Subject: Tray robot for dining rooms

Hello,

We supply hotels, restaurants and cafés, and our customers' waiters spend most of a shift walking. We want a self-driving delivery robot that brings one open tray from kitchen to table. We expect to sell 120 a year.

People load it standing, so the tray's rim should be 900 to 1,100 mm up, round a flat area of at least 550 x 370 mm. It carries 15 kg placed anywhere on the tray, which must stay level. Guests will lean on it: 200 N on a corner must do no harm.

Aisles are 800 mm wide, and it must turn round in 900 mm. It should do at least 0.6 m/s, stop within 300 mm when someone steps out, cross bevelled thresholds of 10 mm, climb 5 degree ramps and stay upright on 10 degrees, loaded. If the power fails on a ramp, it must stay put. Two people lift it into a van, so 45 kg at most.

It works 8 hours on a charge, at 70 W on average, from a 25.6 V pack like our other machines. It parks itself on our existing dock, whose two sprung contacts are 98 mm above the floor and 64 mm apart, and give 29.7 V at 7 A. Five hours must fill it.

Orders come over Wi-Fi, and staff give it short spoken commands. Rooms are dim, so guests must see it coming. Drinks get spilt, floors are mopped, and children put fingers everywhere. Staff need an emergency stop that they can hit standing.

A sheet-metal and machine shop will build it, with two fitters on the job. No single tool may cost more than 3,000 euros. We are aiming at a factory cost of 5,500 euros.

Regards

# The design

## What fifteen kilos and a leaning hand ask for

- **Payload:** 15 kg is 147 N. With its centre 200 mm from the tray's middle, it tips the tray with 29.4 N m.
- **Lean:** I put the hand 260 mm across and 170 mm ahead of the middle. 200 N there gives 34 N m in pitch and 52 N m in roll.
- **Ramp:** I allow 40 kg for the robot. 55 kg x 9.81 x sin 5° = 47 N.
- **Stop:** from 0.6 m/s at 1.2 m/s², 0.6² / 2.4 = 0.15 m.

## Turning in 900 mm with a tray on top

| Choice | Taken | Rejected, and why |
|---|---|---|
| Drive axle | 40 mm behind the middle; the tray sweeps a 798 mm circle | 180 mm behind: the circle grows to 1,000 mm |
| Motors | Bought hub motors; 268 mm stays free between their shafts for a 210 mm pack | Gearmotors about 120 mm long behind the wheels leave 120 mm |
| Tray support | Two struts, pivots 310 mm apart; roll loads them with 52 / 0.31 = 168 N | Column head, with pivots 70 mm apart on its frame: 743 N |
| Tray levelling | Preloaded springs | Actuators need two more motors, drives and sensors, against the cost aim; a rigid mount can't give under an overload |
| Covers | Formed or printed | Injection moulds this size cost far more than 3,000 euros |

The tray is 648 x 458 mm, with about 607 x 417 mm flat.

## Keeping the driven wheels on the floor

Four castors carry most of the body's weight, and the pack lies low in a well between the wheels. Each 165 mm hub wheel sits on a trailing arm with 10 mm of travel up and down, between a buffer and a rubber ring. Two springs press it down with 70 N. Arm and motor add about 25 N, so both tyres together carry 190 N.

The arm's pivot is 97 mm ahead of the axle and 73.5 mm above the floor, so pull adds 73.5 / 97 = 0.76 of itself to the tyre load. The ramp then needs a friction of 47 / (190 + 36) = 0.21. Braking takes the same share off: 66 N on the level needs 66 / (190 - 50) = 0.47.

Climbing takes 47 x 0.0825 / 2 = 1.9 N m a wheel, and accelerating at 1.2 m/s² another 2.7. The motor is rated at 8 N m and peaks at 15. 0.6 m/s is 69 rpm of its 200. It needs no reducer, and two 6003 bearings carry each wheel.

## A tray that holds level, then gives

The tray pivots on two 8 mm axles. Two links, 62 mm ahead, each hold one spring that is squeezed whichever way the link moves. Its preload is 34.2 N/mm x 8 mm = 274 N, so the tray holds 2 x 274 x 0.062 = 34 N m. The lean puts 274 N on each link, which is where they begin to yield. Stops end the travel at 3 degrees.

If one link takes the whole lean, it carries 34 / 0.062 = 548 N. Its 10 mm hollow axle then sees 548 x 39 / 82 mm³ = 261 MPa, too much for mild steel. Both kinds of axle are quenched and tempered 42CrMo4.

## Struts that leave the scanner a clear view

The lidar looks through a 15 mm slot between base and deck. All the deck's posts stand behind it, which leaves about 130 degrees to each side of straight ahead. The struts therefore stand at the rear and lean forward 21.5 degrees.

Their cores are 50 x 15 x 2 mm tube. If one carries everything, its foot takes 200 x 0.355 + 147 x 0.385 + 33 x 0.185 = 134 N m. Over 2,500 mm³ that is 54 MPa, against a yield of 235.

Between the struts, a bridge carries the upper light, a depth camera for the floor and one that looks ahead. A second light crosses the nose. Ultrasonic and infrared sensors sit low at the front corners.

## What each process asks of the pieces

| Pieces | Material | Process | What it asks |
|---|---|---|---|
| Tray, front shell, rear and deck covers, column shells, strut skins | ABS | Vacuum formed, routed | Draft, round edges, no bosses; front panel and skirt share a tool |
| Strut liners | ABS | Laser | Flat |
| Fascia, corner inserts, side covers, collar, hatch, bezels, bridge, strut feet, ribs, dock panel | PA12 | Nylon powder printing | No tool, so laps and bosses are free |
| Lower lens; upper diffuser, light guide | PA12; acrylic | Printed; laser, guide bent hot | Thin lens, flat sheet |
| Chassis, battery cradle | Steel S235 | Laser, brake | 3 mm bend radii, reliefs |
| Strut cores and their plates | Steel S235 | Sawn, laser, TIG | Tabs and dowel holes that locate them |
| Top and deck plates, carrier, rack, cheeks | Aluminium 5052 | Laser; cheeks bent | One thickness each |
| Swing arms, pivot blocks, lugs, knuckles, link sleeves and eyes | Aluminium 6061 | Milled, turned | Few set-ups, reamed bores |
| Link plungers, stems, spacers, pins | 11SMnPb30 | Turned | Round forms |
| Axles | 42CrMo4 | Turned | Round forms |
| Guide posts, arm pins | Stainless 303 | Turned | Round forms |

Motors, castors, battery, lidar, computer, cameras, switches and screws are bought.

## Power, spills and thirty-six cables

A 25 Ah pack at 25.6 V holds 640 Wh. Power and drive boards lie in the base under a closed top plate. The computer and control board hang on a rack in the column. Motor leads leave through the hollow shafts with slack for the arms. The harness passes grommets behind the lidar and climbs the column.

A collar and a rubber dam at the column's foot send spills out through notches at the back. One contact of the stop button orders braking; the other drops the motor contactors 1.5 s later, at rest.

## Building upward, servicing from below

Chassis, castors and posts come first, then arms and springs, top plate, boards, deck, column frame with its front covers, struts, tray and the other covers. The pack is plugged and goes in from below; the tail cover closes last. Screws of motors, base boards and lidar are reached from below, so the column stays on.

## Check against the brief

The model that follows doesn't yet have the wider stance, the wheel brakes, the second stop button, the tighter link springs and the seals under the strut feet asked for here. They hold up its release.

- **Rim height and flat area:** met, 1,000 mm and 607 x 417 mm.
- **Aisles:** met, 648 mm wide and a 798 mm turning circle; the larger base must stay inside both.
- **15 kg, level:** to be tested. The tray holds 34 N m against 29.4, which leaves 4.6 for the tolerance of the link springs. They are 44 mm long; at 43 mm they would hold 29.6 N m, and their tolerance is more than what that leaves. So they must be squeezed by more than 8 mm; how much has to be worked out. On a 5 degree ramp the tray leans with the robot; the buyer must be asked whether it has to stay level there too, which would take driven levelling.
- **200 N lean:** to be tested, tipping included; strut and axle are worked above. With 15 kg at the front edge too, the two links share (34 + 29) / 0.062 = 1,020 N. With it at the side edge, the centre of mass moves (15 x 295 + 20.4 x 260) / 75.4 = 129 mm, and the castors stand only 106 mm out in front and 162 behind. Missed there, as it can tip; the wider stance below has to prevent that.
- **Speed:** the motors give 0.7 m/s with ease. It travels at the 0.6 m/s that stopping asks for, which has no margin, and is to be checked on loaded, worn tyres.
- **Stop in 300 mm:** to be tested, on the level and down a wet ramp. On the level, braking from 0.6 m/s takes 0.15 m and leaves 0.15 / 0.6 = 0.25 s to notice the person; 0.7 m/s would leave 0.1 / 0.7 = 0.14 s. Starting or braking at 1.2 m/s² also tips it like a 7 degree slope. With the load at the rear edge it bears about 5, so the new stance must cover both ways. Down a 5 degree ramp, that braking would need a friction of 1.1. Ramps are therefore marked on its map, and it goes down them at 0.3 m/s and brakes at 0.4 m/s². That takes 0.3² / 0.8 = 0.11 m and a friction of 69 / (190 - 52) = 0.5.
- **5 degree ramp:** torque met; grip on wet floors to be tested. Missed with a full load at the tray's rear edge, where it tips at about 5 degrees. The stance below has to mend that. Starting up a ramp and braking down it are held to 0.4 m/s², which adds 2 degrees; 1.2 m/s² would add 7.
- **10 mm threshold:** to be tested.
- **Upright at 10 degrees:** estimated at 11 backward, the worst way, with the load in the tray's middle. Missed with it at an edge: at the rear, the centre of mass moves 15 x 0.2 / 55 = 55 mm, which leaves about 5; at the side, it moves 15 x 0.295 / 55 = 80 mm, which leaves about 3, too little to turn across a ramp. The castors must stand wider, and farther out at front and rear, so that 15 kg at any edge survives 10 degrees or the lean; how far has to be worked out, and the base grows.
- **Power failure on a ramp:** missed. Relays short the motors, but it creeps at an estimated 0.2 m/s, also once the stop button has cut their power. Each drive wheel must get a friction brake that closes without power and holds 3 N m, about half as much again as the ramp's 1.9, and can be freed by hand, at a cost. Whether it fits in the hub or on the swing arm has to be worked out. Facing downhill, the tyres then need a friction of 47 / (190 - 36) = 0.31, to be tested wet.
- **Mass:** to be tested; 40 kg is an estimate from the parts, and leaves 5 kg for the brakes, the larger base and the second stop button.
- **8 hours:** 640 / 70 = 9.1 h; the 70 W is to be tested, with the current that holds the brakes open. 8 hours take 560 Wh, 88% of a new pack; a larger one, or replacement once it has faded to that, has to be settled.
- **Dock and charging:** contacts met, at 98 and 64 mm. Filling takes 25 / 7 = 3.6 h, which leaves 1.4 h for the taper and the robot's own draw; that and parking by itself are to be tested.
- **Wi-Fi, voice, visibility:** to be tested. Microphone and loudspeaker face backward, and both lights face forward.
- **Spills and mopping:** to be tested. The strut feet stand 0.4 mm clear of the deck, over openings without a dam, and need a seal.
- **Fingers:** to be tested. Foam closes the gap under the tray from 210 mm ahead of the pivot to 74 mm behind it, within 5 mm of the struts' rear edge. If it ended 40 mm ahead of the pivot, where the head plates begin to be in its way, almost 120 mm would stay open; it passes inside them at half its thickness.
- **Emergency stop:** missed from the front. It sits 745 mm up on the column's back, 28 mm inside the tray's rear edge; from the front, staff must reach round. A second button in series must face forward close to the tray's front edge; on the column, at the same height, it would sit about 115 mm inside that edge. What carries it there, clear of the cameras' view, and how its lead reaches it have to be worked out.
- **Tool limit and cost:** not costed; both need quotes before release. Formed and printed covers, the shared tool, bought hub motors and passive links serve them.
- **120 a year with two fitters:** not shown; the assembly has to be timed.

design.py (build123d, millimetres) builds the pieces and their assembly, and ends with product, the parts list, where each made piece names the folder of its shop programs. Its other words: bodies: what moves as one, the first standing still; joins: how the copies of a body hold; joints: a tree, each at 0 in the pose drawn; stops: copies that meet at the end of a range; loops: pins that close a linkage; rolls: how it runs on the floor; springs: their two ends; cables: drawn only; order: each copy with the way it comes from, and how far; show: about six seconds of the product at work; along: threaded on before the wire is fixed; carries: the load of its use; yearly: how many are made in a year; spec: the ratings, loads, sizes and flows of such a product; drives: what moves each axis; tools: tool points with their payload. Part 1 of 4:

FILE: design.py
"""Tray-carrying delivery robot. It faces -y; +x is its left side."""

import functools
import math

from build123d import *


SEAM = 1  # gap between covers
WALL = 3  # formed and printed covers
BOND = 0.1  # glue line
LEAD_IN = 0.5  # chamfer on bores and shaft ends
CLEAR = {3: 3.4, 4: 4.5, 5: 5.5, 6: 6.6, 8: 9}  # ISO 273 clearance holes
PITCH = {4: 0.7, 5: 0.8, 6: 1, 8: 1.25}  # ISO 261 coarse threads
CLINCH_HOLE = {3: 4.2, 4: 5.4, 5: 6.4, 6: 8.7}  # self-clinching standoffs and nuts
INSERT_HOLE, INSERT_L = 5, 6  # heat-set insert M4
STUD_RIBS = (0.1, 1.8)  # a self-clinching stud's ribs: how much they are over its hole, and their length
BUSH_GRIP = 0.06  # plain bushes are this much over their H7 seats
PILOT = {2.2: 1.8, 2.9: 2.3}  # thread-forming screws in PA12

# Base covers: half plans, from the nose to the end of the flank
FLANK_START, FLANK_END, BACK, BACK_R = -54, 150, 270, 120
HEM_Z, CHIN_Z, WAIST_Z, BROW_Z, SHOULDER_Z, RIM_Z = 46, 78, 127, 152, 172, 178
HEM = [(0, -212), (55, -208), (106, -196), (147, -176), (181, -146), (208, -104), (228, -54), (238, 45), (240, FLANK_END)]
CHIN = [(0, -245), (58, -241), (111, -229), (152, -208), (187, -172), (213, -119), (231, -54), (240, 45), (242, FLANK_END)]
WAIST = [(0, -270), (60, -266), (115, -254), (156, -233), (192, -192), (218, -131), (235, -54), (244, 45), (245, FLANK_END)]
BROW = [(0, -264), (60, -260), (115, -247), (156, -222), (193, -180), (220, -122), (237, -54), (246, 45), (247, FLANK_END)]
SHOULDER = [(0, -247), (60, -243), (115, -229), (156, -204), (193, -165), (220, -113), (239, -54), (247, 45), (248, FLANK_END)]
RIM_BEVEL, RIM_W = 8, 22
TAIL_HEM_Z = 36
LAP, LAP_T = 10, 4  # glued laps behind the seams
FASCIA_TOP_X, FASCIA_X, FASCIA_Z, FASCIA_R = 160, 149, 111, 16
INSERT_EDGE = 0.8  # blunts the corner insert's feather edge beside the fascia
INSERT_LAP_Y = -199  # where the corner insert's lap is squared off
CHANNEL_DEEP, CHANNEL_W = 4, 24
GUIDE_T, GUIDE_Z, GUIDE_KNEE, GUIDE_ARM, GUIDE_ANGLE, GUIDE_BEND_R = 10, 145, 104, 29, 42, 12
GUIDE_NOSE, GUIDE_KNEE_Y, GUIDE_TIP_Y, GUIDE_BACK = -258, -239, -205, -200
GUIDE_PLAY, GUIDE_RIBS, LIGHT_BOX_WALL = 1, (-80, 0, 80), 2  # the slot takes sheet of 9 to 11 and a degree of error in each bend
LENS_FACE, LENS_SEAT, LENS_T, LENS_PLAY, LENS_LEDGE = 0.3, 4.9, 1.6, 0.3, 1  # the first two are depths under the nose's surface
LOWER_LED_Y, LOWER_LED_SCREWS = -197, [(x, 132) for x in (-90, -30, 30, 90)]
EYE_X, EYE_Z, EYE_W, EYE_H, EYE_R = 158, 80, 48, 22, (6.5, 15)  # the low sensor window
EYE_PLANE = Plane((EYE_X - 5, -195, EYE_Z), (math.cos(math.radians(38)), math.sin(math.radians(38)), 0),
                  (math.sin(math.radians(38)), -math.cos(math.radians(38)), 0))
SONAR_D, SONAR_L, SONAR_AT, BEACON_D, BEACON_L, BEACON_AT = 16, 14, (-7, 0), 6, 9, (17, 4)
SONAR_BOSS = (22, 18.5, 5)  # the cone round the transducer: foot, top and height
BEZEL_SCREW, INSERT_SCREW, FLANK_SCREWS = (148, -158), (178, -122), [(208, -76), (215, 135)]
DOCK_W, DOCK_H, DOCK_Z = 130, 76, 118
CONTACT_W, CONTACT_H, CONTACT_T, CONTACT_X, CONTACT_Z = 46, 20, 2, 32, 98
SWITCH_AT, SOCKET_AT, TAIL_SCREWS = (32, 134), (-32, 134), [(x, z) for x in (-105, 105) for z in (95, 135)]

# Deck and collar
DECK = [(0, -233), (60, -228), (115, -212), (158, -186), (195, -148), (223, -102), (242, -50), (252, 45), (254, FLANK_END)]
DECK_WALL, DECK_HEM_Z, DECK_EDGE_Z, DECK_EDGE_R, LAND_Z, DECK_SAG = 4, 193, 205, 6.5, 244, 3
DECK_OPENING, SOLE_GAP, DECK_SCREWS = (150, 200, 48), 1.5, [(x, y) for x in (-90, 90) for y in (-40, 110)]
COLLAR_W, COLLAR_H = 12, 11
DAM, WEEP, WEEP_X = 6, (12, 3), (-50, 0, 50)  # a spill that gets behind the collar stays outside the dam and leaves at the back
REAR_HEM_Z = LAND_Z + COLLAR_H + SEAM  # the rear shell slides off over the collar

# Column: height, half width, depth before and behind the parting
COLUMN = [(LAND_Z, 137, 191, 118), (600, 123, 149, 121), (942, 102, 88, 134)]
FULLNESS, DOME_Z, DOME_FULLNESS = 3, 780, 2.6
PARTING = 52  # the seam between front and rear
COLUMN_DRAFT = 3  # the flanks lean from the parting
PANEL_Z, PANEL_CORNER_Y, PANEL_SHOULDER, PANEL_RISE, PANEL_R = 329, -86, (-38, 519), 14, (17, 36)
HATCH_W, HATCH_H, HATCH_Z, HATCH_R = 168, 148, 680, 15
HATCH_MAGNETS, MAGNET_Y, MAGNET_D, MAGNET_T = [(x, HATCH_Z + z) for x in (-66, 66) for z in (-56, 56)], -36, 8, 3
LEDGE_CHAMFER = 1.5  # blunts the rims of the hatch's ledge, which meet the column's curve at a slant
SERVICE_W, SERVICE_H, SERVICE_Z, SERVICE_Y = 104, 200, 680, 162  # the panel on the column's back
STOP_Z, SPEAKER_Z, SPEAKER_PITCH, SPEAKER_BOSS, MIC_AT = 745, 675, 42, 9, (36, 718)
HEAD_CABLE, HEAD_CABLE_D = (24, 876), 14  # one each side; passes a USB-C plug

# Struts
STRUT_X, STRUT_TOE, STRUT_LEAN, STRUT_BACK_LEAN, CORE_LEAN = 165.6, 2.4, 21, 22.9, 21.5  # inner face at the floor, and angles
STRUT_SEAM_Z, STRUT_FRONT, STRUT_REAR, STRUT_TOP, STRUT_TIP = 385, 50, 178, 952, -214
LINER_T, SKIN_T, SKIN_HOLE = 2, 2.5, 23
SKIN_R, SKIN_DRAFT = 4, 3  # the formed skin's edges are rounded and drafted
CORE_W, CORE_T, CORE_WALL, CORE_R, CORE_TOP = 50, 15, 2, 3, 822
CORE_CAP_T, CORE_CAP_PLAY = 3, 0.2
STRUT_T = LINER_T + CORE_T + 2 * BOND + SKIN_T
FOOT_X, FOOT_Y, FOOT_LIP_Z, FOOT_R = 224, (100, 224), 229, 20
FOOT_SCREWS = [(205, 262), (186, 330)]
SOLE_X, SOLE_Y, SOLE_T = (156, 204), (114, 216), 5
DOWELS, DOWEL_D, DOWEL_L, DOWEL_HOLE = [(168, 124), (196, 192)], 5, 10, 5.2
HEAD_X, HEAD_T, TENON, HORN_Y = 136.4, 6, (36, 3), (50, 62)
GUARD_T, GUARD_TOP, GUARD_Y, GUARD_Z = 15, 962, (-210, 74), 942  # foam that closes the gap between the strut and the tray
GUARD_NOTCH = (-40, HORN_Y[1] + 1.5)  # here it passes between the liner and the head plate, at half its thickness

# Light bridge
BRIDGE_TOP, BRIDGE_SOFFIT, BRIDGE_FOOT, BRIDGE_BACK, BRIDGE_LEAN, BRIDGE_WALL = 902, 862, 808, (-52, -36), 10, 2
BRIDGE_PLANE = Plane((0, -120, 850), (1, 0, 0), (0, -math.cos(math.radians(BRIDGE_LEAN)), -math.sin(math.radians(BRIDGE_LEAN))))
ARCH = [(104, 38, 24), (125, -33, 3), (118, -35, 3), (89, 21, 20)]  # corners and radii of the upper light
DIFFUSER_T, UPPER_LED_DEEP, UPPER_LED_SCREWS = 5, 18, [(-80, 26), (0, 26), (80, 26)]
TIES, TIE_D = [(-95, 892), (-51, 891)], 12
CAMERA, CAMERA_PITCH, CAMERA_BRACKET, BRACKET_PITCH = (90, 25, 25), 45, (116, 18, 2), 104
CAMERA_PLANE = Plane((0, -72, 883), (1, 0, 0), (0, -math.sin(math.radians(30)), -math.cos(math.radians(30))))
CAMERA_PLUG_ROOM = 38  # beside the floor camera's right end, for its plug and two fingers
# The brow camera looks ahead, from 13 degrees above level to 33 below: it has the tray's whole height and width in view until 0.47 m before it
BROW_CAMERA, BROW_CAMERA_PITCH, BROW_SOCKET = (102, 10, 5), 94, (20, -1.5)
BROW_PLANE = BRIDGE_PLANE.shift_origin(BRIDGE_PLANE.from_local_coords((0, 46))).offset(-7)

# Tray, carrier and links
HEIGHT, TRAY_W, TRAY_L, TRAY_H, TRAY_R, TRAY_LIP, TRAY_T, TRAY_DRAFT = 1000, 648, 458, 32, 54, 10, 4, 5
CARRIER_W, CARRIER_L, CARRIER_T = 560, 370, 3
CARRIER_Z = HEIGHT - TRAY_H - CARRIER_T
PIVOT, PITCH_RANGE = (0, 935), 3
CHEEK_X, CHEEK_T, CHEEK_BEND_R, CHEEK_FLANGE_X, CHEEK_Y = 153, 4, 6, 208, (-96, 150)
LINK_X, LINK_Y, KNUCKLE_Z, LINK_TOP_Z, LINK_STROKE = 191, -62, 850, 946, 3.3
STUD_PITCH = 44
CHEEK_STUDS = [LINK_Y - STUD_PITCH / 2, LINK_Y + STUD_PITCH / 2, 45, 130]
AXLE_COLLAR_D, PLAY = 20, 0.05
AXLE_COLLAR_L = CHEEK_X - 1.2 - HEAD_X - HEAD_T  # leaves 0.2 behind the bush's flange
PIVOT_AXLE, PIVOT_SEAT = dict(d=8, journal=5.9, screw=5), 10
KNUCKLE_AXLE, KNUCKLE_SEAT = dict(d=10, journal=21.4, screw=6), 12
KNUCKLE_D, KNUCKLE_FLANGE_D, KNUCKLE_FLANGE_T, KNUCKLE_L, KNUCKLE_HUB, KNUCKLE_END_R, KNUCKLE_FLAT = 38, 52, 4, 50, 19, 9, 30
KNUCKLE_SLOT, KNUCKLE_SLOT_X, KNUCKLE_FLAT_X = 8.2, 26, 14
KNUCKLE_RECESS = 19  # lets the outer bush and the screw in through the fork
SLEEVE_D, SLEEVE_Z, TANG_D, TANG_T, TANG_TOP = 30, (22, 52, 59), 20, 8, 20  # heights along a link count from its lower pin
PLUNGER_D, PLUNGER_Z, PLUNGER_FLOOR, PLUNGER_BORE, PLUNGER_HOLE = 22, (35, 82), 3, 17, 14
LINK_SPRING = dict(wire=2.8, outer=16.5, active_coils=7, free_length=44, fitted_length=36)  # squeezed by 8 mm, so that 15 kg at the tray's edge can't move it
SLEEVE_FLOOR, SPRING_SEAT = PLUNGER_Z[0] - LINK_STROKE, PLUNGER_Z[0] + PLUNGER_FLOOR
RING_Z, RING_GROOVE = 55, (24.5, 2)
STEM_D, STEM_HEAD, STEM_SLOT, STEM_THREAD, SPACER_BORE = 10, (13.6, 3), (2, 1.2), 8, 5.1
RELIEF, EYE_RELIEF, EYE_RECESS = 2, 16.5, 7
EYE_D, EYE_T, EYE_THREAD, EYE_FLANGE = 16, 10, (18, 1, 8), 2
LUG, LUG_R, LUG_FOOT, LUG_EAR, LUG_SLOT = (KNUCKLE_FLAT, 58, 23), 6, 5, 20, EYE_T + 0.4
LUG_TOP = CARRIER_Z - CHEEK_T - LINK_TOP_Z
PIN_D, PIN_L, PIN_GRIP, PIN_HEAD, PIN_GROOVE = 6, 33, KNUCKLE_FLAT + 0.2, (10, 2), (4, 0.75)

# Drive wheels
WHEEL_D, WHEEL_W, WHEEL_X, WHEEL_Y, RIM_D = 165, 44, 180, 40, 128

# Chassis and running gear
SHAFT_D, SHAFT_FLATS, SHAFT_L, SHAFT_BORE, SHAFT_SEAT = 17, 15, 46, 8, 17.1
AXLE_Z = WHEEL_D / 2
CHASSIS_T, CHASSIS_R, FLOOR_Z, PLATFORM_Z, WELL = 3, 3, 36, 70, (-73, 125)
CHASSIS_X, CHASSIS_PIVOT_X, CHASSIS_NOSE, CHASSIS_TAIL_X, EAR_X, EAR_TOP = 176, 186, (164, -166, 112, -196), 200, (90, 120), 146
CASTORS = [(106, -145), (-106, -145), (162, 180), (-162, 180)]
CASTOR_HOLES, CASTOR_TRAIL, CASTOR_D = 48, 23, 50
TOP_Z, PLATE_T, DECK_PLATE_Z = 152, 4, 196
POST_X, POST_PITCH, POST_D, POST_THREAD = 160, 80, 12, 14
POST_L, PILLAR_L = TOP_Z - FLOOR_Z - CHASSIS_T, TOP_Z - PLATFORM_Z - CHASSIS_T
POSTS = [(s * POST_X, WHEEL_Y + k * POST_PITCH / 2) for s in (1, -1) for k in (-1, 1)]
PILLAR_D, SOLE_NUTS = 16, [(195, 124), (195, 175)]
FRONT_PILLAR = (CASTORS[0][0] + CASTOR_HOLES / 2, CASTORS[0][1] + CASTOR_HOLES / 2)  # each pillar stands on an outer screw of a castor
REAR_PILLARS = [(CASTORS[2][0] + CASTOR_HOLES / 2, CASTORS[2][1] + k * CASTOR_HOLES / 2) for k in (-1, 1)]
# Each wheel trails on a swing arm, 10 mm up and down. The motor's torque presses it down with three quarters of its pull, so grip grows at a threshold
ARM_PIVOT, ARM_SWING = (-57, 73.5), (-5.8, 6.1)
ARM_W, ARM_H, ARM_Y, ARM_TOP, ARM_R, ARM_SEAT, POST_HOLE, SPRING_POCKET = 32, 32, (-69, 96), 7, 3, 12, 19, (24, 3)
ARM_PIN_D, ARM_PIN_HEAD, ARM_PIN_GROOVE, ARM_PIN_END = 10, (14, 2), (8, 1.05), 3
BLOCK_W, BLOCK_L, BLOCK_H, BLOCK_BASE, BLOCK_FORK, BLOCK_HEEL, BLOCK_PITCH = 50, 26, 45, 14, ARM_W + 2.2, 3.5, 22
CAP, CAP_PITCH, CAP_COUNTERBORE, KEY_HOLE = (30, 50, 10), 34, (11, 12), 8
BUFFER, REBOUND, REBOUND_GRIP = (30, 40), (30, 3), 0.8
# Two springs of 35 N press each wheel down with 70 N. The tyres carry 190 N, and 205 N of the empty robot stay on the castors
SPRING_Z = AXLE_Z + ARM_TOP - SPRING_POCKET[1]
WHEEL_SPRING = dict(wire=1.7, outer=23, active_coils=10, free_length=105, fitted_length=TOP_Z - SPRING_Z)
BATTERY, BATTERY_Y, BATTERY_STEP = (210, 164, 106), sum(WELL) / 2, (60, 30, 50)  # the step keeps the plugs inside the pack's outline
PAD, PAD_T, PAD_PITCH, CUSHION_T, CUSHION_PITCH = (200, 20), 3, 130, 10, 80  # the foam cushions are squeezed by 30%
CRADLE, CRADLE_WALL, CRADLE_RELIEF, CRADLE_SCREW_X, CRADLE_PLAY = (270, 194), (76, 30), (4, 8), 123, 0.5
WELL_OPENING = (BATTERY[0] + 10, BATTERY[1] + 10, 6)
SADDLE, SADDLE_WALL, SADDLE_Y = (22, 8, 54), 2, (-68, 100)
LIDAR_AT, LIDAR_D, LIDAR_H, LIDAR_HOLES = (0, -148), 77, 38.5, 46
CABLE_HOLES, GROMMET = [(24, 128), (-24, 128)], (25, 19, 31)

# Column frame and electronics
UPRIGHT, UPRIGHT_X, UPRIGHT_L, UPRIGHT_THREAD, SLOT = 30, 35, 650, 22, (6.2, 3, 11.4, 9.2)  # 30 x 30 profile, slot 6
GUSSET, GUSSET_W, GUSSET_T, GUSSET_HOLES = 58, 28, 4, (20, 45)
RACK_T, RACK_X, RACK_Z = 3, 88, (DECK_PLATE_Z + PLATE_T + GUSSET, 836)  # it stands on the gussets
RACK_Y = PARTING - RACK_T
RACK_SCREW_Z, SKIRT_SCREW_Z, HATCH_SCREW_Z, RIB_Z, PANEL_POST = (320, 570, 820), 353, (650, 710), (460, 800), 80
LEG_X, LEG_D, LEG_BORE, LEG_FLOOR, HATCH_SCREW_X = 78, 13, 9, 5, 62
RACK_WINDOW, RACK_WINDOWS = (38, 44, 10), (385, 595, 760)
BOARD_T, STANDOFF_H, BASE_STANDOFF_H = 1.6, 14, 12
COMPUTER, COMPUTER_HOLES = (100, 79, 32), (86, 58)
HEADER, HEADER_X, SERIAL_PINS = (5, 51, 8.5), -46, (-1.3, -16.5)  # the computer's 2 x 20 pins at 2.54; 6, 8 and 10 are its 3.3 V serial port
DRIVE_BOARD, DRIVE_AT = (104, 96), [(58, -138), (-58, -138)]
POWER_BOARD, POWER_AT, POWER_PROPS = (170, 100), (0, 192), [(9, 38), (0, 2)]
CONTROL_BOARD, CONTROL_Z, CONTROL_POST = (120, 90), 480, 40
BOARD_MARGIN, MAIN_FUSE = 5, (0, -16)
DRIVE_PLUGS = dict(supply=(-45, 4), phases=(0, 22), infrared=(-34, -43), sonar=(-19, -43), sensors=(2, -43), bus=(22, -43))
POWER_PLUGS = dict(battery=(0, -36), left=(64, -36), right=(-64, -36), left_bus=(78, 18), right_bus=(-78, 18), control=(2, 30),
                   light=(-66, 43), stop=(-50, 43), socket=(-32, 43), dock=(-14, 43), switch=(19, 43), computer=(62, 43), gauge=(78, 2))
CONTROL_PLUGS = dict(power=(0, -39), speaker=(-36, 39), stop=(-18, 39), host=(0, 39), microphone=(18, 39), light=(36, 39))
LOWER_LED_PLUG, UPPER_LED_PLUG = (-60, 132), (55, 26.5)

UP, DOWN = (Align.CENTER, Align.CENTER, Align.MIN), (Align.CENTER, Align.CENTER, Align.MAX)
FAR = 1200  # longer than anything that is cut


def tan(degrees):
    return math.tan(math.radians(degrees))


def both(points):
    """Points of the left side, each followed by its twin on the right."""
    return [(s * p[0], *p[1:]) for p in points for s in (1, -1)]


def grid(centre, across, along):
    return [(centre[0] + i * across / 2, centre[1] + j * along / 2) for i in (-1, 1) for j in (-1, 1)]


def board_holes(size, centre=(0, 0)):
    return grid(centre, size[0] - 2 * BOARD_MARGIN, size[1] - 2 * BOARD_MARGIN)


def outline(corners):
    """A face through corners (x, y) or (x, y, radius), rounded where a radius is given."""
    face = Face(Wire.make_polygon([c[:2] for c in corners]))
    for x, y, radius in (c for c in corners if len(c) > 2 and c[2]):
        face = face.fillet_2d(radius, [face.vertices().sort_by_distance((x, y, 0))[0]])
    return face if face.normal_at().Z > 0 else -face


def symmetric(half):
    return outline([*half, *((-c[0], *c[1:]) for c in reversed(half))])


def grown(face, by):
    return Face(face.outer_wire().offset_2d(by)) if by else face


def through_y(face, y0=-FAR, y1=0):
    """A face drawn in x and z, as a prism from y0 to y1."""
    return Solid.extrude(Plane.XZ.offset(-y0) * face, (0, y1 - y0, 0))


def through_x(face, x0, x1):
    """A face drawn in y and z, as a prism from x0 to x1."""
    return Solid.extrude(Plane.YZ.offset(x0) * face, (x1 - x0, 0, 0))


def block(x=(-FAR, FAR), y=(-FAR, FAR), z=(-FAR, FAR)):
    return Solid.make_box(x[1] - x[0], y[1] - y[0], z[1] - z[0], Plane((x[0], y[0], z[0])))


def window(w, h, r, x=0, y=0):
    return outline([(x + i * w / 2, y + j * h / 2, r) for i, j in ((-1, -1), (1, -1), (1, 1), (-1, 1))])


def facing(x, y, z, normal):
    """A place whose z points along the normal."""
    return Plane((x, y, z), (0, 1, 0) if abs(normal[0]) > 0.9 else (1, 0, 0), normal).location


def mirrored(part, plane=Plane.YZ):
    with BuildPart() as twin:
        add(part)
        mirror(about=plane, mode=Mode.REPLACE)
    return twin.part


# ---------------------------------------------------------------- the sculpted bodies that the covers are cut from


def blend(rows, z):
    """The value at z of the parabola or line through rows of (z, value)."""
    terms = [value * math.prod((z - other) / (own - other) for other, _ in rows if other != own) for own, value in rows]
    return sum(terms[1:], terms[0])


def chords(points):
    run = [0]
    for a, b in zip(points, points[1:]):
        run.append(run[-1] + (b - a).length)
    return run


def inward(points, closed=False):
    count = len(points)
    ways = [points[(k + 1) % count] - points[k - 1] for k in range(count)]
    if not closed:
        ways[0], ways[-1] = Vector(0, -1), Vector(0, 1)
    return [Vector(-w.Y, w.X).normalized() for w in ways]


def stacked(*groups):
    """One solid from groups of rings: smooth within a group, creased where two groups meet."""
    faces = [f for rings in groups for f in Shell.make_loft(rings).faces()]
    solid = Solid(Shell([*faces, Face(groups[0][0]), Face(groups[-1][-1])]))
    return solid.fix() if solid.volume > 0 else Solid(solid.wrapped.Reversed()).fix()


def stations(half):
    return [Vector(-x, y) for x, y in half[:0:-1]] + [Vector(x, y) for x, y in half]


def plan(half):
    """Points round the nose, from the end of the right flank to the end of the left."""
    knots = chords(stations(WAIST))
    curve = Edge.make_spline(stations(half), [(0, -1, 0), (0, 1, 0)], parameters=knots, scale=False).geom_adaptor()
    return [Vector(curve.Value(knots[-1] * k / 36)) for k in range(37)]


def base_ring(rows, z, wall, lift=0, bevel=0, back=BACK):
    """The base's outline at height z, wall inside the surface through rows of (height, half plan)."""
    plans = [(height, plan(half)) for height, half in rows]
    here, above = ([blend([(height, p[k]) for height, p in plans], level) for k in range(37)] for level in (z, z + 1))
    points = [p + n * (bevel + wall * math.hypot(1, n.dot(q - p))) + Vector(0, 0, z + lift) for p, q, n in zip(here, above, inward(here))]
    radius, level = back - FLANK_END - wall - bevel, z + lift
    left, right = (Vector(s * (points[-1].X - radius), FLANK_END + radius, level) for s in (1, -1))
    nose = Edge.make_spline(points, [(0, -30, 0), (0, 30, 0)], parameters=list(range(37)), scale=False)
    return Wire([nose, Edge.make_tangent_arc(points[-1], (0, 1, 0), left), Edge.make_line(left, right), Edge.make_tangent_arc(right, (-1, 0, 0), points[0])])


CHIN_ROWS = [(HEM_Z, HEM), (CHIN_Z, CHIN), (WAIST_Z, WAIST)]
BROW_ROWS = [(WAIST_Z, WAIST), (BROW_Z, BROW), (SHOULDER_Z, SHOULDER)]
FLANK_ROWS = [(HEM_Z, HEM), (SHOULDER_Z, SHOULDER)]


def chin_rings(wall):
    return [base_ring(CHIN_ROWS, z, wall, back=BACK - (WAIST_Z - z) / 10) for z in range(WAIST_Z - 90, WAIST_Z + 1, 15)]


def rim_rings(rows, wall, run_on=0):
    drop, rise = min(wall, WALL), RIM_Z - SHOULDER_Z
    return [base_ring(rows, SHOULDER_Z, wall, -drop / 2), base_ring(rows, SHOULDER_Z, wall, rise * (1 + run_on) - drop, RIM_BEVEL * (1 + run_on) - 2 * drop / 3)]


@functools.cache
def nose_body(wall=0):
    chin, rim = chin_rings(wall), rim_rings(BROW_ROWS, wall)
    return stacked(chin, [chin[-1], base_ring(BROW_ROWS, WAIST_Z + 15, wall), base_ring(BROW_ROWS, WAIST_Z + 30, wall), rim[0]], rim)


@functools.cache
def flank_body(wall=0, run_on=0):
    rim = rim_rings(FLANK_ROWS, wall, run_on)
    return stacked([base_ring(FLANK_ROWS, TAIL_HEM_Z - 15, wall), rim[0]], rim)


@functools.cache
def rim_opening():
    return Solid.extrude(Face(base_ring(FLANK_ROWS, SHOULDER_Z, 0, -4, RIM_W)), (0, 0, 20))


def column_radius(z, angle):
    """From the column's centre line to its skin: a full oval that tapers and closes in a dome."""
    dome = (1 - (max(z - DOME_Z, 0) / (COLUMN[-1][0] - DOME_Z)) ** DOME_FULLNESS) ** (1 / DOME_FULLNESS)
    across, front, rear = (blend([(row[0], row[k]) for row in COLUMN], z) for k in (1, 2, 3))
    power = 2 + (FULLNESS - 2) * dome
    x, y = abs(math.cos(angle)), abs(math.sin(angle))
    return dome * (((x + y * tan(COLUMN_DRAFT)) / across) ** power + (y / (rear if math.sin(angle) > 0 else front)) ** power) ** (-1 / power)


def column_points(z, angles=tuple(math.radians(90 + 7.5 * k) for k in range(48))):
    return [Vector(math.cos(a), math.sin(a)) * column_radius(z, a) + Vector(0, PARTING) for a in angles]


def closed_ring(points, z=0, knots=None):
    return Wire([Edge.make_spline([p + Vector(0, 0, z) for p in points], periodic=True, parameters=knots or list(range(len(points) + 1)))])


def column_ring(z, wall):
    here, below = column_points(z), column_points(z - 0.01)
    normals = inward(here, True)
    leans = [math.atan(n.dot(p - q) / 0.01) for p, q, n in zip(here, below, normals)]
    mean = math.sin(sum(leans) / len(leans))
    return closed_ring([p + n * (wall * (1 - mean * math.sin(a)) / math.cos(a)) for p, n, a in zip(here, normals, leans)], z - wall * mean)


@functools.cache
def column_body(wall=0):
    top = COLUMN[-1][0]
    dome = [DOME_Z + (top - DOME_Z) * (1 - f**DOME_FULLNESS) ** (1 / DOME_FULLNESS) for f in (0.99, 0.96, 0.91, 0.83, 0.72, 0.58, 0.43, 0.28, 0.15, 0.05)]
    return stacked([column_ring(z, wall) for z in (*range(DOME_Z - 560, DOME_Z + 1, 35), *dome)])


@functools.cache
def column_layer(outer, inner):
    return column_body(outer) - column_body(inner)


@functools.cache
def deck_body(wall=0, lift=0):
    nose, radius = plan(DECK), BACK_R + 7
    corner = [Vector(nose[-1].X - radius + radius * math.cos(a), FLANK_END + radius * math.sin(a)) for a in (math.radians(15 * k) for k in range(1, 7))]
    tail = corner + [Vector(corner[-1].X * k / 4, corner[-1].Y) for k in (3, 2, 1)]
    edge = [Vector(0, corner[-1].Y), *(Vector(-p.X, p.Y) for p in reversed(tail)), *nose, *tail]
    knots, normals = chords([*edge, edge[0]]), inward(edge, True)
    foot = column_points(LAND_Z, [math.atan2(p.Y - PARTING, p.X) for p in edge])
    land = [p - n * (COLLAR_W + 1.5) for p, n in zip(foot, inward(foot, True))]
    centre_z, r = DECK_EDGE_Z - DECK_EDGE_R + lift, DECK_EDGE_R - wall

    def round_edge(angle, drop=0):
        inset = DECK_EDGE_R - r * math.cos(math.radians(angle)) - drop * tan(3)
        return [p + n * inset + Vector(0, 0, centre_z + r * math.sin(math.radians(angle)) - drop) for p, n in zip(edge, normals)]

    start = [p + n * (DECK_EDGE_R * (1 - math.cos(math.radians(72)))) + Vector(0, 0, centre_z + DECK_EDGE_R * math.sin(math.radians(72)))
             for p, n in zip(edge, normals)]
    end = [p + Vector(0, 0, LAND_Z + lift) for p in land]
    middle = [(p + q) / 2 - Vector(0, 0, DECK_SAG) for p, q in zip(start, end)]
    slope = [p - Vector(n.Y, -n.X).cross(b - a).normalized() * wall for p, n, a, b in zip(middle, inward(middle, True), start, end)]
    top = [p + n * (wall * tan(19)) - Vector(0, 0, wall) for p, n in zip(end, inward(land, True))]
    skirt, shoulder = closed_ring(round_edge(3, 16), 0, knots), [closed_ring(round_edge(a), 0, knots) for a in (3, 26, 49, 72)]
    return stacked([skirt, shoulder[0]], shoulder, [shoulder[-1], closed_ring(slope, 0, knots), closed_ring(top, 0, knots)])


# ---------------------------------------------------------------- base covers


def fascia_outline():
    lean = (FASCIA_TOP_X - FASCIA_X) / (RIM_Z - FASCIA_Z)
    return symmetric([(FASCIA_X, FASCIA_Z, FASCIA_R), (FASCIA_TOP_X + 30 * lean, RIM_Z + 30)])


def eye_outline(side=1):
    x0, x1, z0, z1 = side * EYE_X - EYE_W / 2, side * EYE_X + EYE_W / 2, EYE_Z - EYE_H / 2, EYE_Z + EYE_H / 2
    return outline([(x0, z0, EYE_R[1]), (x1, z0, EYE_R[1]), (x1, z1, EYE_R[0]), (x0, z1, EYE_R[0])])


def guide_strip(width, longer=0, tip_r=0):
    """The lower light as seen from the front: a level run with both ends bent up."""
    radius, turn = GUIDE_BEND_R + GUIDE_T / 2, math.radians(GUIDE_ANGLE)
    along, across = Vector(math.cos(turn), math.sin(turn)), Vector(math.sin(turn), -math.cos(turn))
    knee = Vector(GUIDE_KNEE + radius * math.tan(turn / 2), GUIDE_Z)
    tip = Vector(GUIDE_KNEE, GUIDE_Z + radius) + across * radius + along * (GUIDE_ARM + longer)
    mitre = Vector(math.tan(turn / 2), -1) * (width / 2)
    flat = lambda p: (p.X, p.Y)
    return symmetric([(*flat(knee + mitre), radius + width / 2), *((*flat(tip + across * (k * width / 2)), tip_r) for k in (1, -1)),
                      (*flat(knee - mitre), max(radius - width / 2, 3))])


def lens_outline():
    return guide_strip(GUIDE_T, tip_r=GUIDE_T / 2 - 0.5)


def cover_tab(at, reach):
    """Lies on the top plate and holds an insert; reach is the way to the cover's wall."""
    with BuildPart() as tab:
        with BuildSketch(Plane.XY.offset(TOP_Z + PLATE_T)):
            SlotCenterPoint((at[0] + reach[0] / 2, at[1] + reach[1] / 2), at, 14)
            with Locations(at):
                Circle(INSERT_HOLE / 2, mode=Mode.SUBTRACT)
        extrude(amount=INSERT_L + 3)
    return tab.part


def make_front_shell():
    with BuildPart() as shell:
        add(stacked(chin_rings(0)))
        add(front_shell_room(), mode=Mode.SUBTRACT)
        add(block(y=(-FAR, FLANK_START - SEAM / 2), z=(HEM_Z, WAIST_Z - SEAM / 2)), mode=Mode.INTERSECT)
        add(through_y(grown(fascia_outline(), SEAM)), mode=Mode.SUBTRACT)
        add([through_y(eye_outline(side)) for side in (1, -1)], mode=Mode.SUBTRACT)
    return shell.part


@functools.cache
def front_shell_room():
    return stacked(chin_rings(WALL))


def make_fascia():
    face, thick = fascia_outline(), CHANNEL_DEEP + 2
    with BuildPart() as fascia:
        add((nose_body() - nose_body(thick)) & through_y(face))
        add((nose_body(WALL + BOND) - nose_body(thick + 0.5)) & through_y(grown(face, LAP)) & block(z=(0, SHOULDER_Z - 4)))  # lap
        add(through_y(grown(guide_strip(GUIDE_T), GUIDE_PLAY + LIGHT_BOX_WALL), y1=LOWER_LED_Y) & nose_body(WALL + 2))  # light box
        for x, z in LOWER_LED_SCREWS:
            add(through_y(window(7, 10, 3, x, z + 1.5), y1=LOWER_LED_Y) & nose_body(WALL + 2))
            with Locations(facing(x, LOWER_LED_Y, z, (0, 1, 0))):
                Hole(PILOT[2.9] / 2, 11)
        add(through_y(guide_strip(CHANNEL_W, 30)) - nose_body(CHANNEL_DEEP), mode=Mode.SUBTRACT)
        add(through_y(grown(lens_outline(), LENS_PLAY)) - nose_body(LENS_SEAT + BOND), mode=Mode.SUBTRACT)
        add(through_y(grown(lens_outline(), -LENS_LEDGE)), mode=Mode.SUBTRACT)
        add(through_y(grown(guide_strip(GUIDE_T), GUIDE_PLAY)) & nose_body(thick), mode=Mode.SUBTRACT)
        rib_z = (GUIDE_Z - GUIDE_T / 2 - GUIDE_PLAY - 1, GUIDE_Z - GUIDE_T / 2 - BOND)
        add([block((x - 2, x + 2), (GUIDE_KNEE_Y, GUIDE_BACK), rib_z) for x in GUIDE_RIBS])  # the guide is bonded on these only
        add(rim_opening(), mode=Mode.SUBTRACT)
    return fascia.part


GUIDE_RUN = (GUIDE_BEND_R + GUIDE_T) * tan(GUIDE_ANGLE / 2)
GUIDE_CORNER = Vector(GUIDE_KNEE + GUIDE_RUN, GUIDE_Z - GUIDE_T / 2)
GUIDE_END = GUIDE_CORNER + Vector(GUIDE_RUN + GUIDE_ARM, 0).rotate(Axis.Z, GUIDE_ANGLE)
GUIDE_FOLD = [(-GUIDE_END.X, GUIDE_END.Y), (-GUIDE_CORNER.X, GUIDE_CORNER.Y), (GUIDE_CORNER.X, GUIDE_CORNER.Y), (GUIDE_END.X, GUIDE_END.Y)]


def make_lower_lens():
    """The thin, translucent face of the lower light; its rim stands on a ledge in the fascia."""
    with BuildPart() as lens:
        add(nose_body(LENS_FACE) & through_y(lens_outline()))
        add(nose_body(LENS_SEAT), mode=Mode.SUBTRACT)
        add(nose_body(LENS_FACE + LENS_T) & through_y(grown(lens_outline(), -LENS_T)), mode=Mode.SUBTRACT)
    return lens.part


def make_light_guide():
    """Clear acrylic with air round it: it pipes the light from its rear edge to the lens."""
    radius, turn = GUIDE_BEND_R + GUIDE_T / 2, math.radians(GUIDE_ANGLE)
    with BuildPart() as guide:
        with BuildSketch(Plane.XY.offset(GUIDE_Z - GUIDE_T / 2)):
            with BuildLine():
                ThreePointArc((-GUIDE_KNEE, GUIDE_KNEE_Y), (0, GUIDE_NOSE), (GUIDE_KNEE, GUIDE_KNEE_Y))
                Polyline((GUIDE_KNEE, GUIDE_KNEE_Y), (GUIDE_KNEE, GUIDE_BACK), (-GUIDE_KNEE, GUIDE_BACK), (-GUIDE_KNEE, GUIDE_KNEE_Y))
            make_face()
        extrude(amount=GUIDE_T)
        revolve(guide.faces().sort_by(Axis.X)[-1], Axis((GUIDE_KNEE, 0, GUIDE_Z + radius), (0, -1, 0)), GUIDE_ANGLE)
        root = (GUIDE_KNEE + GUIDE_BEND_R * math.sin(turn), 0, GUIDE_Z + radius - GUIDE_BEND_R * math.cos(turn))
        with BuildSketch(Plane(root, (math.cos(turn), 0, math.sin(turn)), (-math.sin(turn), 0, math.cos(turn)))):
            Polygon((0, GUIDE_KNEE_Y), (GUIDE_ARM, GUIDE_TIP_Y), (GUIDE_ARM, GUIDE_BACK), (0, GUIDE_BACK), align=None)
        extrude(amount=-GUIDE_T)
        mirror(about=Plane.YZ)
    return guide.part


@functools.cache
def make_corner_insert_left():
    with BuildPart() as insert:
        add(nose_body() - nose_body(WALL))
        add(block((0, FAR), (-FAR, FLANK_START - SEAM / 2), (WAIST_Z + SEAM / 2, FAR)), mode=Mode.INTERSECT)
        lap = block((FASCIA_TOP_X + 2 * LAP, FAR), (INSERT_LAP_Y, FLANK_START - LAP), (WAIST_Z - LAP, WAIST_Z + LAP))
        add((nose_body(WALL + BOND) - nose_body(WALL + LAP_T)) & lap)
        add((nose_body(1) - nose_body(WALL + 1)) & block((FASCIA_TOP_X + 2 * LAP + 1, FAR), (INSERT_LAP_Y + 1, FLANK_START - LAP - 1), (WAIST_Z + 2, WAIST_Z + LAP - 1)))
        add(cover_tab(INSERT_SCREW, (50, -25)) & nose_body(1))
        add([through_y(grown(fascia_outline(), SEAM)), rim_opening()], mode=Mode.SUBTRACT)
        seam = insert.faces().filter_by(GeomType.PLANE).sort_by(Axis.X)[0]
        chamfer(seam.edges().filter_by(GeomType.BSPLINE).sort_by(Axis.Y)[0], INSERT_EDGE)
    return insert.part


def make_corner_insert_right():
    return mirrored(make_corner_insert_left())


@functools.cache
def make_sensor_bezel_left():
    frame, deck = grown(eye_outline(), 6), PLATFORM_Z + CHASSIS_T
    with BuildPart() as bezel:
        add(through_y(frame) & nose_body(WALL + BOND))
        add(through_y(grown(eye_outline(), -0.4)) & nose_body(0.6))
        add(through_y(grown(eye_outline(), -1.8)) & block(z=(0, FAR)).moved(EYE_PLANE.location), mode=Mode.SUBTRACT)
        foot, top, high = SONAR_BOSS
        add(Solid.make_cone(foot / 2, top / 2, high).moved(EYE_PLANE * Pos(*SONAR_AT)) & through_y(grown(eye_outline(), -1)) & nose_body(1))
        split(bisect_by=EYE_PLANE.offset(-10), keep=Keep.TOP)
        with BuildSketch(Plane.XY.offset(deck)):  # foot on the chassis
            root = EYE_PLANE.from_local_coords((7, 0, -8))
            SlotCenterPoint(((BEZEL_SCREW[0] + root.X) / 2, (BEZEL_SCREW[1] + root.Y) / 2), BEZEL_SCREW, 12)
            with Locations(BEZEL_SCREW):
                Circle(INSERT_HOLE / 2, mode=Mode.SUBTRACT)
        extrude(amount=INSERT_L + 2)
        for at, d in ((SONAR_AT, SONAR_D), (BEACON_AT, BEACON_D)):
            with Locations(EYE_PLANE * Pos(*at)):
                Cylinder(d / 2 + BOND, 2 * (SONAR_L + 4), mode=Mode.SUBTRACT)
    return bezel.part


def make_sensor_bezel_right():
    return mirrored(make_sensor_bezel_left())


@functools.cache
def make_side_cover_left():
    y0, y1 = FLANK_START + SEAM / 2, FLANK_END - SEAM / 2
    with BuildPart() as cover:
        add(flank_body() - flank_body(WALL))
        add(through_x(outline([(y0, HEM_Z), (y1, TAIL_HEM_Z), (y1, FAR), (y0, FAR)]), 0, FAR), mode=Mode.INTERSECT)
        add(rim_opening(), mode=Mode.SUBTRACT)
        add(cover_tab(FLANK_SCREWS[0], (34, 42)) & flank_body(1) - block((0, FAR), (-FAR, y0)).cut(flank_body(WALL + 3)))
        add(cover_tab(FLANK_SCREWS[1], (40, 0)) & flank_body(1))
    return cover.part


def make_side_cover_right():
    return mirrored(make_side_cover_left())


def dock_outline():
    return window(DOCK_W, DOCK_H, 8, 0, DOCK_Z)


def make_rear_cover():
    with BuildPart() as cover:
        add(flank_body())
        fillet(cover.edges().filter_by(lambda e: abs(e.center().Z - SHOULDER_Z) + e.bounding_box().size.Z < 0.01), WALL + 1)
        add(flank_body(WALL, 2), mode=Mode.SUBTRACT)
        add(block(y=(FLANK_END + SEAM / 2, FAR), z=(TAIL_HEM_Z, RIM_Z)), mode=Mode.INTERSECT)
        add(through_y(dock_outline(), 0, FAR), mode=Mode.SUBTRACT)
        with Locations(*(facing(x, BACK, z, (0, 1, 0)) for x, z in TAIL_SCREWS)):
            Hole(CLEAR[4] / 2, 2 * WALL)
    return cover.part


def make_dock_panel():
    """Insulates the charging contacts, and carries the main switch and the charging socket."""
    with BuildPart() as panel:
        add(through_y(grown(dock_outline(), -0.4), BACK - WALL - BOND - 2, BACK))
        add(through_y(grown(dock_outline(), 7), BACK - WALL - BOND - 2, BACK - WALL - BOND))
        add(through_y(grown(dock_outline(), -3), BACK - 10, BACK - 2), mode=Mode.SUBTRACT)
        for (x, z), d in ((SWITCH_AT, 20.2), (SOCKET_AT, 16.2), *((at, CLEAR[4]) for at in contact_studs())):
            with Locations(facing(x, BACK, z, (0, 1, 0))):
                Hole(d / 2, 10)
    return panel.part


def contact_studs():
    return both([(CONTACT_X + k * CONTACT_W / 4, CONTACT_Z) for k in (-1, 1)])


def make_dock_contact():
    with BuildPart() as contact:
        with BuildSketch():
            RectangleRounded(CONTACT_W, CONTACT_H, 4)
            with GridLocations(CONTACT_W / 2, 0, 2, 1):
                Circle(2, mode=Mode.SUBTRACT)
        extrude(amount=CONTACT_T)
    return contact.part


# ---------------------------------------------------------------- deck and column


def sole_outline(side=1):
    (x0, x1), (y0, y1) = SOLE_X, SOLE_Y
    return outline([(side * x0, y0, 4), (side * x1, y0, 6), (side * x1, y1, 10), (side * x0, y1, 4)])


def deck_opening():
    return window(*DECK_OPENING[:2], 30, 0, DECK_OPENING[2])


def make_deck_cover():
    with BuildPart() as deck:
        add(deck_body())
        add(deck_body(DECK_WALL), mode=Mode.SUBTRACT)
        split(bisect_by=Plane.XY.offset(DECK_HEM_Z), keep=Keep.TOP)
        extrude([deck_opening(), grown(sole_outline(), SOLE_GAP), grown(sole_outline(-1), SOLE_GAP)], FAR, dir=(0, 0, 1), mode=Mode.SUBTRACT)
        with Locations(*((x, y, LAND_Z) for x, y in DECK_SCREWS)):
            Hole(CLEAR[4] / 2, 2 * DECK_WALL)
    return deck.part


def make_deck_dam():
    with BuildPart() as dam:
        with BuildSketch():
            add(grown(deck_opening(), DAM + 1))
            add(grown(deck_opening(), 1), mode=Mode.SUBTRACT)
        extrude(amount=DAM)
    return dam.part


def make_collar():
    foot = column_points(LAND_Z)
    ring = lambda out, z: closed_ring([p - n * out for p, n in zip(foot, inward(foot, True))], LAND_Z + 2 * BOND + z)
    with BuildPart() as collar:
        add(stacked([ring(COLLAR_W, 0), ring(COLLAR_W, 1.5)], [ring(COLLAR_W, 1.5), ring(2.2, COLLAR_H)]))
        extrude(Face(ring(0.8, -1)), COLLAR_H + 2, dir=(0, 0, 1), mode=Mode.SUBTRACT)
        add([block((x - WEEP[0] / 2, x + WEEP[0] / 2), (PARTING, FAR), (0, LAND_Z + WEEP[1])) for x in WEEP_X], mode=Mode.SUBTRACT)
    return collar.part


def panel_outline():
    """The front panel from the side: the skirt frames its lower part."""
    (y, z), reach = PANEL_SHOULDER, 150
    return outline([(-2 * reach, PANEL_Z), (PANEL_CORNER_Y, PANEL_Z, PANEL_R[0]), (y, z, PANEL_R[1]), (y + reach, z + reach * tan(PANEL_RISE)), (y + reach, HEIGHT),
                    (-2 * reach, HEIGHT)])


def panel_prism(by=0):
    return through_x(grown(panel_outline(), by), -FAR, FAR)


def hatch_outline():
    return window(HATCH_W, HATCH_H, HATCH_R, 0, HATCH_Z)


def make_front_panel():
    with BuildPart() as panel:
        add(column_layer(0, WALL))
        add(panel_prism() & block(y=(-FAR, PARTING - SEAM / 2)), mode=Mode.INTERSECT)
        add(through_y(grown(hatch_outline(), SEAM)), mode=Mode.SUBTRACT)
        with Locations(*(facing(x, 0, z, (0, 1, 0)) for x, z in both([HEAD_CABLE]))):
            Hole(HEAD_CABLE_D / 2, 80)
    return panel.part


def make_column_skirt():
    with BuildPart() as skirt:
        add(column_layer(0, WALL))
        add(block(y=(-FAR, PARTING - SEAM / 2), z=(LAND_Z + SEAM / 2, FAR)) - panel_prism(SEAM), mode=Mode.INTERSECT)
    return skirt.part


def make_skirt_rib():
    """Glued behind the skirt's edge: a lip under the front panel, and two ears on the rack."""
    low, high = PANEL_Z - 12, PANEL_Z + 16  # a driver passes over it to the screws
    with BuildPart() as rib:
        add(column_layer(WALL + BOND, 2 * WALL) & block(y=(-FAR, RACK_Y), z=(low, high)))
        for side in (1, -1):
            add(through_y(window(80, 28, 5, side * (LEG_X + 32), SKIRT_SCREW_Z - 4), RACK_Y - 4, RACK_Y) & column_body(WALL + 1))
            with Locations(facing(side * LEG_X, RACK_Y, SKIRT_SCREW_Z, (0, 1, 0))):
                Hole(CLEAR[4] / 2, 6)
    return rib.part


def service_outline():
    return window(SERVICE_W, SERVICE_H, 14, 0, SERVICE_Z)


LEG_SCREWS = both([(LEG_X, z) for z in RIB_Z])


def make_rear_shell():
    with BuildPart() as shell:
        add(column_layer(0, WALL))
        add(block(y=(PARTING + SEAM / 2, FAR), z=(REAR_HEM_Z, FAR)), mode=Mode.INTERSECT)
        add(through_y(service_outline(), PARTING, FAR), mode=Mode.SUBTRACT)
        with Locations(*(facing(x, PARTING, z, (0, -1, 0)) for x, z in LEG_SCREWS)):
            Hole(LEG_BORE / 2)
    return shell.part


def shell_rib(z):
    """Glued into the rear shell; its ends locate the front covers, and its two hollow legs are screwed to the rack from outside."""
    with BuildPart() as rib:
        add(column_layer(WALL + BOND, 2 * WALL) & block(y=(PARTING - 8, FAR), z=(z - 9, z + 9)))
        add((column_body(WALL + 1.5) & block(y=(PARTING + 8, FAR), z=(z - 1.5, z + 1.5))) - block((-LEG_X, LEG_X), (0, SERVICE_Y - 15)))
        for x in (LEG_X, -LEG_X):
            add(Solid.make_cylinder(LEG_D / 2, 140, Plane((x, PARTING, z), z_dir=(0, 1, 0))) & column_body(WALL + 1))
            with Locations(facing(x, PARTING + LEG_FLOOR, z, (0, 1, 0))):
                Cylinder(LEG_BORE / 2, FAR, align=UP, mode=Mode.SUBTRACT)
                Hole(CLEAR[4] / 2, LEG_FLOOR)
    return rib.part

def make_lower_shell_rib():
    return shell_rib(RIB_Z[0])


def make_upper_shell_rib():
    return shell_rib(RIB_Z[1])


def make_service_panel():
    """A flat recess in the column's back for the stop button, the loudspeaker, the microphone and the vents."""
    face = service_outline()
    with BuildPart() as panel:
        add(through_y(grown(face, -0.4), SERVICE_Y - WALL, FAR) & column_body(0.3))
        add(through_y(grown(face, 7), PARTING, FAR) & column_layer(WALL + BOND, 2 * WALL))
        add(through_y(grown(face, -WALL), SERVICE_Y, FAR), mode=Mode.SUBTRACT)
        inside = Plane.XZ.offset(WALL - SERVICE_Y)
        with BuildSketch(inside):
            with Locations(*grid((0, SPEAKER_Z), SPEAKER_PITCH, SPEAKER_PITCH)):
                Circle(3.5)
                Circle(PILOT[2.9] / 2, mode=Mode.SUBTRACT)
            with Locations(MIC_AT):
                Circle(7)
                Circle(4.85 + BOND, mode=Mode.SUBTRACT)
        extrude(amount=SPEAKER_BOSS)
        with BuildSketch(inside):
            with Locations((0, STOP_Z)):
                Circle(22.3 / 2)  # 22 mm control station hole, IEC 60947-5-1
            with Locations(MIC_AT):
                Circle(1)
            with Locations((0, SPEAKER_Z)):
                with GridLocations(0, 6, 1, 6):
                    SlotOverall(32, 3)
            with Locations((0, SERVICE_Z - SERVICE_H / 2 + 30)):
                with GridLocations(42, 7, 2, 5):
                    SlotOverall(36, 3.5)
        extrude(amount=-WALL, mode=Mode.SUBTRACT)
    return panel.part


def magnet_bosses(y0, y1):
    return [Solid.make_cylinder(MAGNET_D / 2 + 2.5, y1 - y0, Plane((x, y0, z), z_dir=(0, 1, 0))) for x, z in HATCH_MAGNETS]


def make_hatch():
    """Flush, so that guests can't open it; a suction cup lifts it off its magnets."""
    with BuildPart() as hatch:
        add(column_layer(0, WALL) & through_y(hatch_outline()))
        add([boss & column_body(1) for boss in magnet_bosses(-200, MAGNET_Y)])
        with Locations(*(facing(x, MAGNET_Y, z, (0, 1, 0)) for x, z in HATCH_MAGNETS)):
            Hole(MAGNET_D / 2 + BOND / 2, MAGNET_T)
    return hatch.part


def make_hatch_frame():
    """Glued behind the front panel: a ledge and magnets for the hatch, and two ears on the panel's posts."""
    seat, edge = RACK_Y - PANEL_POST, HATCH_W / 2
    with BuildPart() as frame:
        add(column_layer(WALL + BOND, 2 * WALL) & (through_y(grown(hatch_outline(), 7)) - through_y(grown(hatch_outline(), -5))))
        front, rear = frame.faces().filter_by(GeomType.BSPLINE).sort_by(Axis.Y)
        chamfer([*front.inner_wires()[0].edges(), *rear.outer_wire().edges()], LEDGE_CHAMFER)
        for side in (1, -1):
            across = lambda a, b: sorted((side * a, side * b))
            add(block(across(edge - 4, edge - 1), (-FAR, seat), (HATCH_Z - 63, HATCH_Z + 63)) & column_body(WALL + 1))
            add(block(across(HATCH_SCREW_X - 7, edge - 1), (MAGNET_Y, seat), (HATCH_Z - 63, HATCH_Z + 63)))
        with Locations(*(facing(x, MAGNET_Y, z, (0, -1, 0)) for x, z in HATCH_MAGNETS)):
            Hole(MAGNET_D / 2 + BOND / 2, MAGNET_T)
        with Locations(*(facing(x, seat, z, (0, 1, 0)) for x, z in both([(HATCH_SCREW_X, z) for z in HATCH_SCREW_Z]))):
            Hole(CLEAR[4] / 2, 6)
    return frame.part


# ---------------------------------------------------------------- struts and light bridge


def strut_plane(side=1):
    """The strut's inner face: x runs rearward, y up the strut; the left one's z points outward."""
    lean = math.radians(STRUT_TOE)
    return Plane((side * STRUT_X, 0, 0), (0, 1, 0), (math.cos(lean), 0, side * math.sin(lean)))


def on_strut(y, z, depth):
    """Where a line along x through y and z meets the strut, depth outside its inner face."""
    lean = math.radians(STRUT_TOE)
    return (y, round((z - depth * math.sin(lean)) / math.cos(lean), 1))


def strut_x(z, depth=0):
    return STRUT_X - z * tan(STRUT_TOE) + depth / math.cos(math.radians(STRUT_TOE))


def front_edge(z):
    return (STRUT_FRONT - (z - STRUT_SEAM_Z) * tan(STRUT_LEAN), z)


def rear_edge(z):
    return (STRUT_REAR - (z - STRUT_SEAM_Z) * tan(STRUT_BACK_LEAN), z)


def core_line(z):
    return ((STRUT_FRONT + STRUT_REAR) / 2 - (z - STRUT_SEAM_Z) * tan(CORE_LEAN), z)


def strut_head():
    """Corners of the flared head, from the rear edge over the top to the front edge."""
    return [(*rear_edge(782), 70), (62, 862, 60), (84, STRUT_TOP + 30, 10), (STRUT_TIP, STRUT_TOP + 30, 10), (STRUT_TIP, STRUT_TOP - 3, 8), (*front_edge(936), 66)]


def skin_body(wall):
    """The strut's outer skin as a solid, wall inside its surface; it runs on past its trimmed edges."""
    low = STRUT_SEAM_Z - 30
    with BuildPart() as body:
        add(grown(outline([(*front_edge(low), 10), (*rear_edge(low), 10), *strut_head()]), 8 * tan(SKIN_DRAFT) - wall).moved(Pos(0, 0, LINER_T - 8)))
        extrude(amount=STRUT_T - LINER_T + 8 - wall, taper=SKIN_DRAFT)
        fillet(body.edges().group_by(Axis.Z)[-1], SKIN_R - wall)
    return body.part


AXLES = [PIVOT, (LINK_Y, KNUCKLE_Z)]


@functools.cache
def make_strut_skin_left():
    with BuildPart() as skin:
        add(skin_body(0))
        add(skin_body(SKIN_T), mode=Mode.SUBTRACT)
        add(block(y=(STRUT_SEAM_Z + 0.3, STRUT_TOP), z=(LINER_T + 2 * BOND, FAR)), mode=Mode.INTERSECT)
        with Locations(*((*on_strut(y, z, STRUT_T), STRUT_T) for y, z in AXLES)):
            Hole(SKIN_HOLE / 2, 2 * SKIN_T)
    return skin.part


def make_strut_skin_right():
    return mirrored(make_strut_skin_left(), Plane.XY)


def foot_corners(low):
    knee = lambda y, edge, lean: (y, STRUT_SEAM_Z - (y - edge) / tan(lean))
    return [(*knee(FOOT_Y[0], STRUT_FRONT, STRUT_LEAN), 40), (FOOT_Y[0], low[0]), (FOOT_Y[1], low[1]), (*knee(FOOT_Y[1], STRUT_REAR, STRUT_BACK_LEAN), 60)]


def make_strut_liner():
    """The strut's inner face, from the deck to the tray."""
    with BuildPart() as liner:
        with BuildSketch():
            front, front_low, rear_low, rear = foot_corners((LAND_Z - 2, LAND_Z - 18))
            add(outline([front, front_low, ((FOOT_Y[0] + FOOT_Y[1]) / 2, LAND_Z - 6), rear_low, rear, *strut_head()]))
            Rectangle(FAR, 2 * STRUT_TOP, mode=Mode.INTERSECT)
            with Locations(*(on_strut(y, z, 1) for y, z in TIES)):
                Circle(TIE_D / 2 + 1, mode=Mode.SUBTRACT)
            with Locations(*FOOT_SCREWS):
                Circle(CLEAR[3] / 2, mode=Mode.SUBTRACT)
        extrude(amount=LINER_T)
    return liner.part


@functools.cache
def make_finger_guard_left():
    """Bonded between liner and skin; the carrier squeezes it when the tray gives."""
    front, rear = GUARD_Y
    with BuildPart() as guard:
        with BuildSketch():
            add(outline([(front, GUARD_TOP, 3), (front, STRUT_TOP + 0.5, 2), (front + 42, GUARD_Z, 20), (rear - 20, GUARD_Z, 20), (rear, STRUT_TOP + 0.5, 2),
                         (rear, GUARD_TOP, 3)]))
        extrude(amount=GUARD_T)
        add(block(GUARD_NOTCH, z=(GUARD_T / 2, FAR)), mode=Mode.SUBTRACT)
    return guard.part


def make_finger_guard_right():
    return mirrored(make_finger_guard_left(), Plane.XY)


def foot_body(wall):
    top, low = STRUT_SEAM_Z + 20 + wall, DECK_HEM_Z - wall
    inner = lambda z: (strut_x(z, LINER_T) - 5 * wall, z)
    outer = lambda z: (strut_x(z, STRUT_T) - wall, z)
    with BuildPart() as body:
        with BuildSketch(Plane.XZ):
            add(outline([inner(low), (FOOT_X - wall, low), (FOOT_X - wall, FOOT_LIP_Z - wall, 4 - wall), (*outer(FOOT_LIP_Z + 34 - wall), 80 + wall), outer(top),
                         inner(top)]))
        extrude(amount=FAR, both=True)
        add(through_x(grown(outline([front_edge(top + 20), *foot_corners((low - 20, low - 20)), rear_edge(top + 20)]), -wall), 0, FAR), mode=Mode.INTERSECT)
        with BuildSketch():
            add(outline([(0, FOOT_Y[0] - 100), (FOOT_X - 32, FOOT_Y[0] - 100), (FOOT_X - 32 - wall, FOOT_Y[0] - 0.5 + wall),
                         (FOOT_X + 0.5 - wall, FOOT_Y[0] - 0.5 + wall, FOOT_R - wall), (FOOT_X + 0.5 - wall, FOOT_Y[1] + 0.5 - wall, FOOT_R - wall),
                         (0, FOOT_Y[1] + 0.5 - wall)]))
        extrude(amount=FAR, mode=Mode.INTERSECT)
    return body.part


@functools.cache
def make_strut_foot_left():
    with BuildPart() as foot:
        add(foot_body(0))
        add(foot_body(SKIN_T), mode=Mode.SUBTRACT)
        for at in FOOT_SCREWS:  # bosses for the screws through the liner
            seat = strut_plane() * Pos(*at, LINER_T)
            add(Solid.make_cylinder(3.5, 40).moved(seat) & foot_body(1))
            add(Solid.make_cylinder(PILOT[2.9] / 2, 10).moved(seat), mode=Mode.SUBTRACT)
        add(block(y=(STRUT_SEAM_Z - 0.3, FAR)).moved(strut_plane().location), mode=Mode.SUBTRACT)
        add(deck_body(0, 0.4), mode=Mode.SUBTRACT)
    return foot.part


def make_strut_foot_right():
    return mirrored(make_strut_foot_left())


def arch_outline():
    (x0, y0, r0), (x1, y1, r1), (x2, y2, r2), (x3, y3, r3) = ARCH
    return outline([*ARCH, (-x3, y3, r3), (-x2, y2, r2), (-x1, y1, r1), (-x0, y0, r0)])


def make_upper_diffuser():
    with BuildPart() as diffuser:
        with BuildSketch():
            add(arch_outline())
        extrude(amount=DIFFUSER_T)
    return diffuser.part
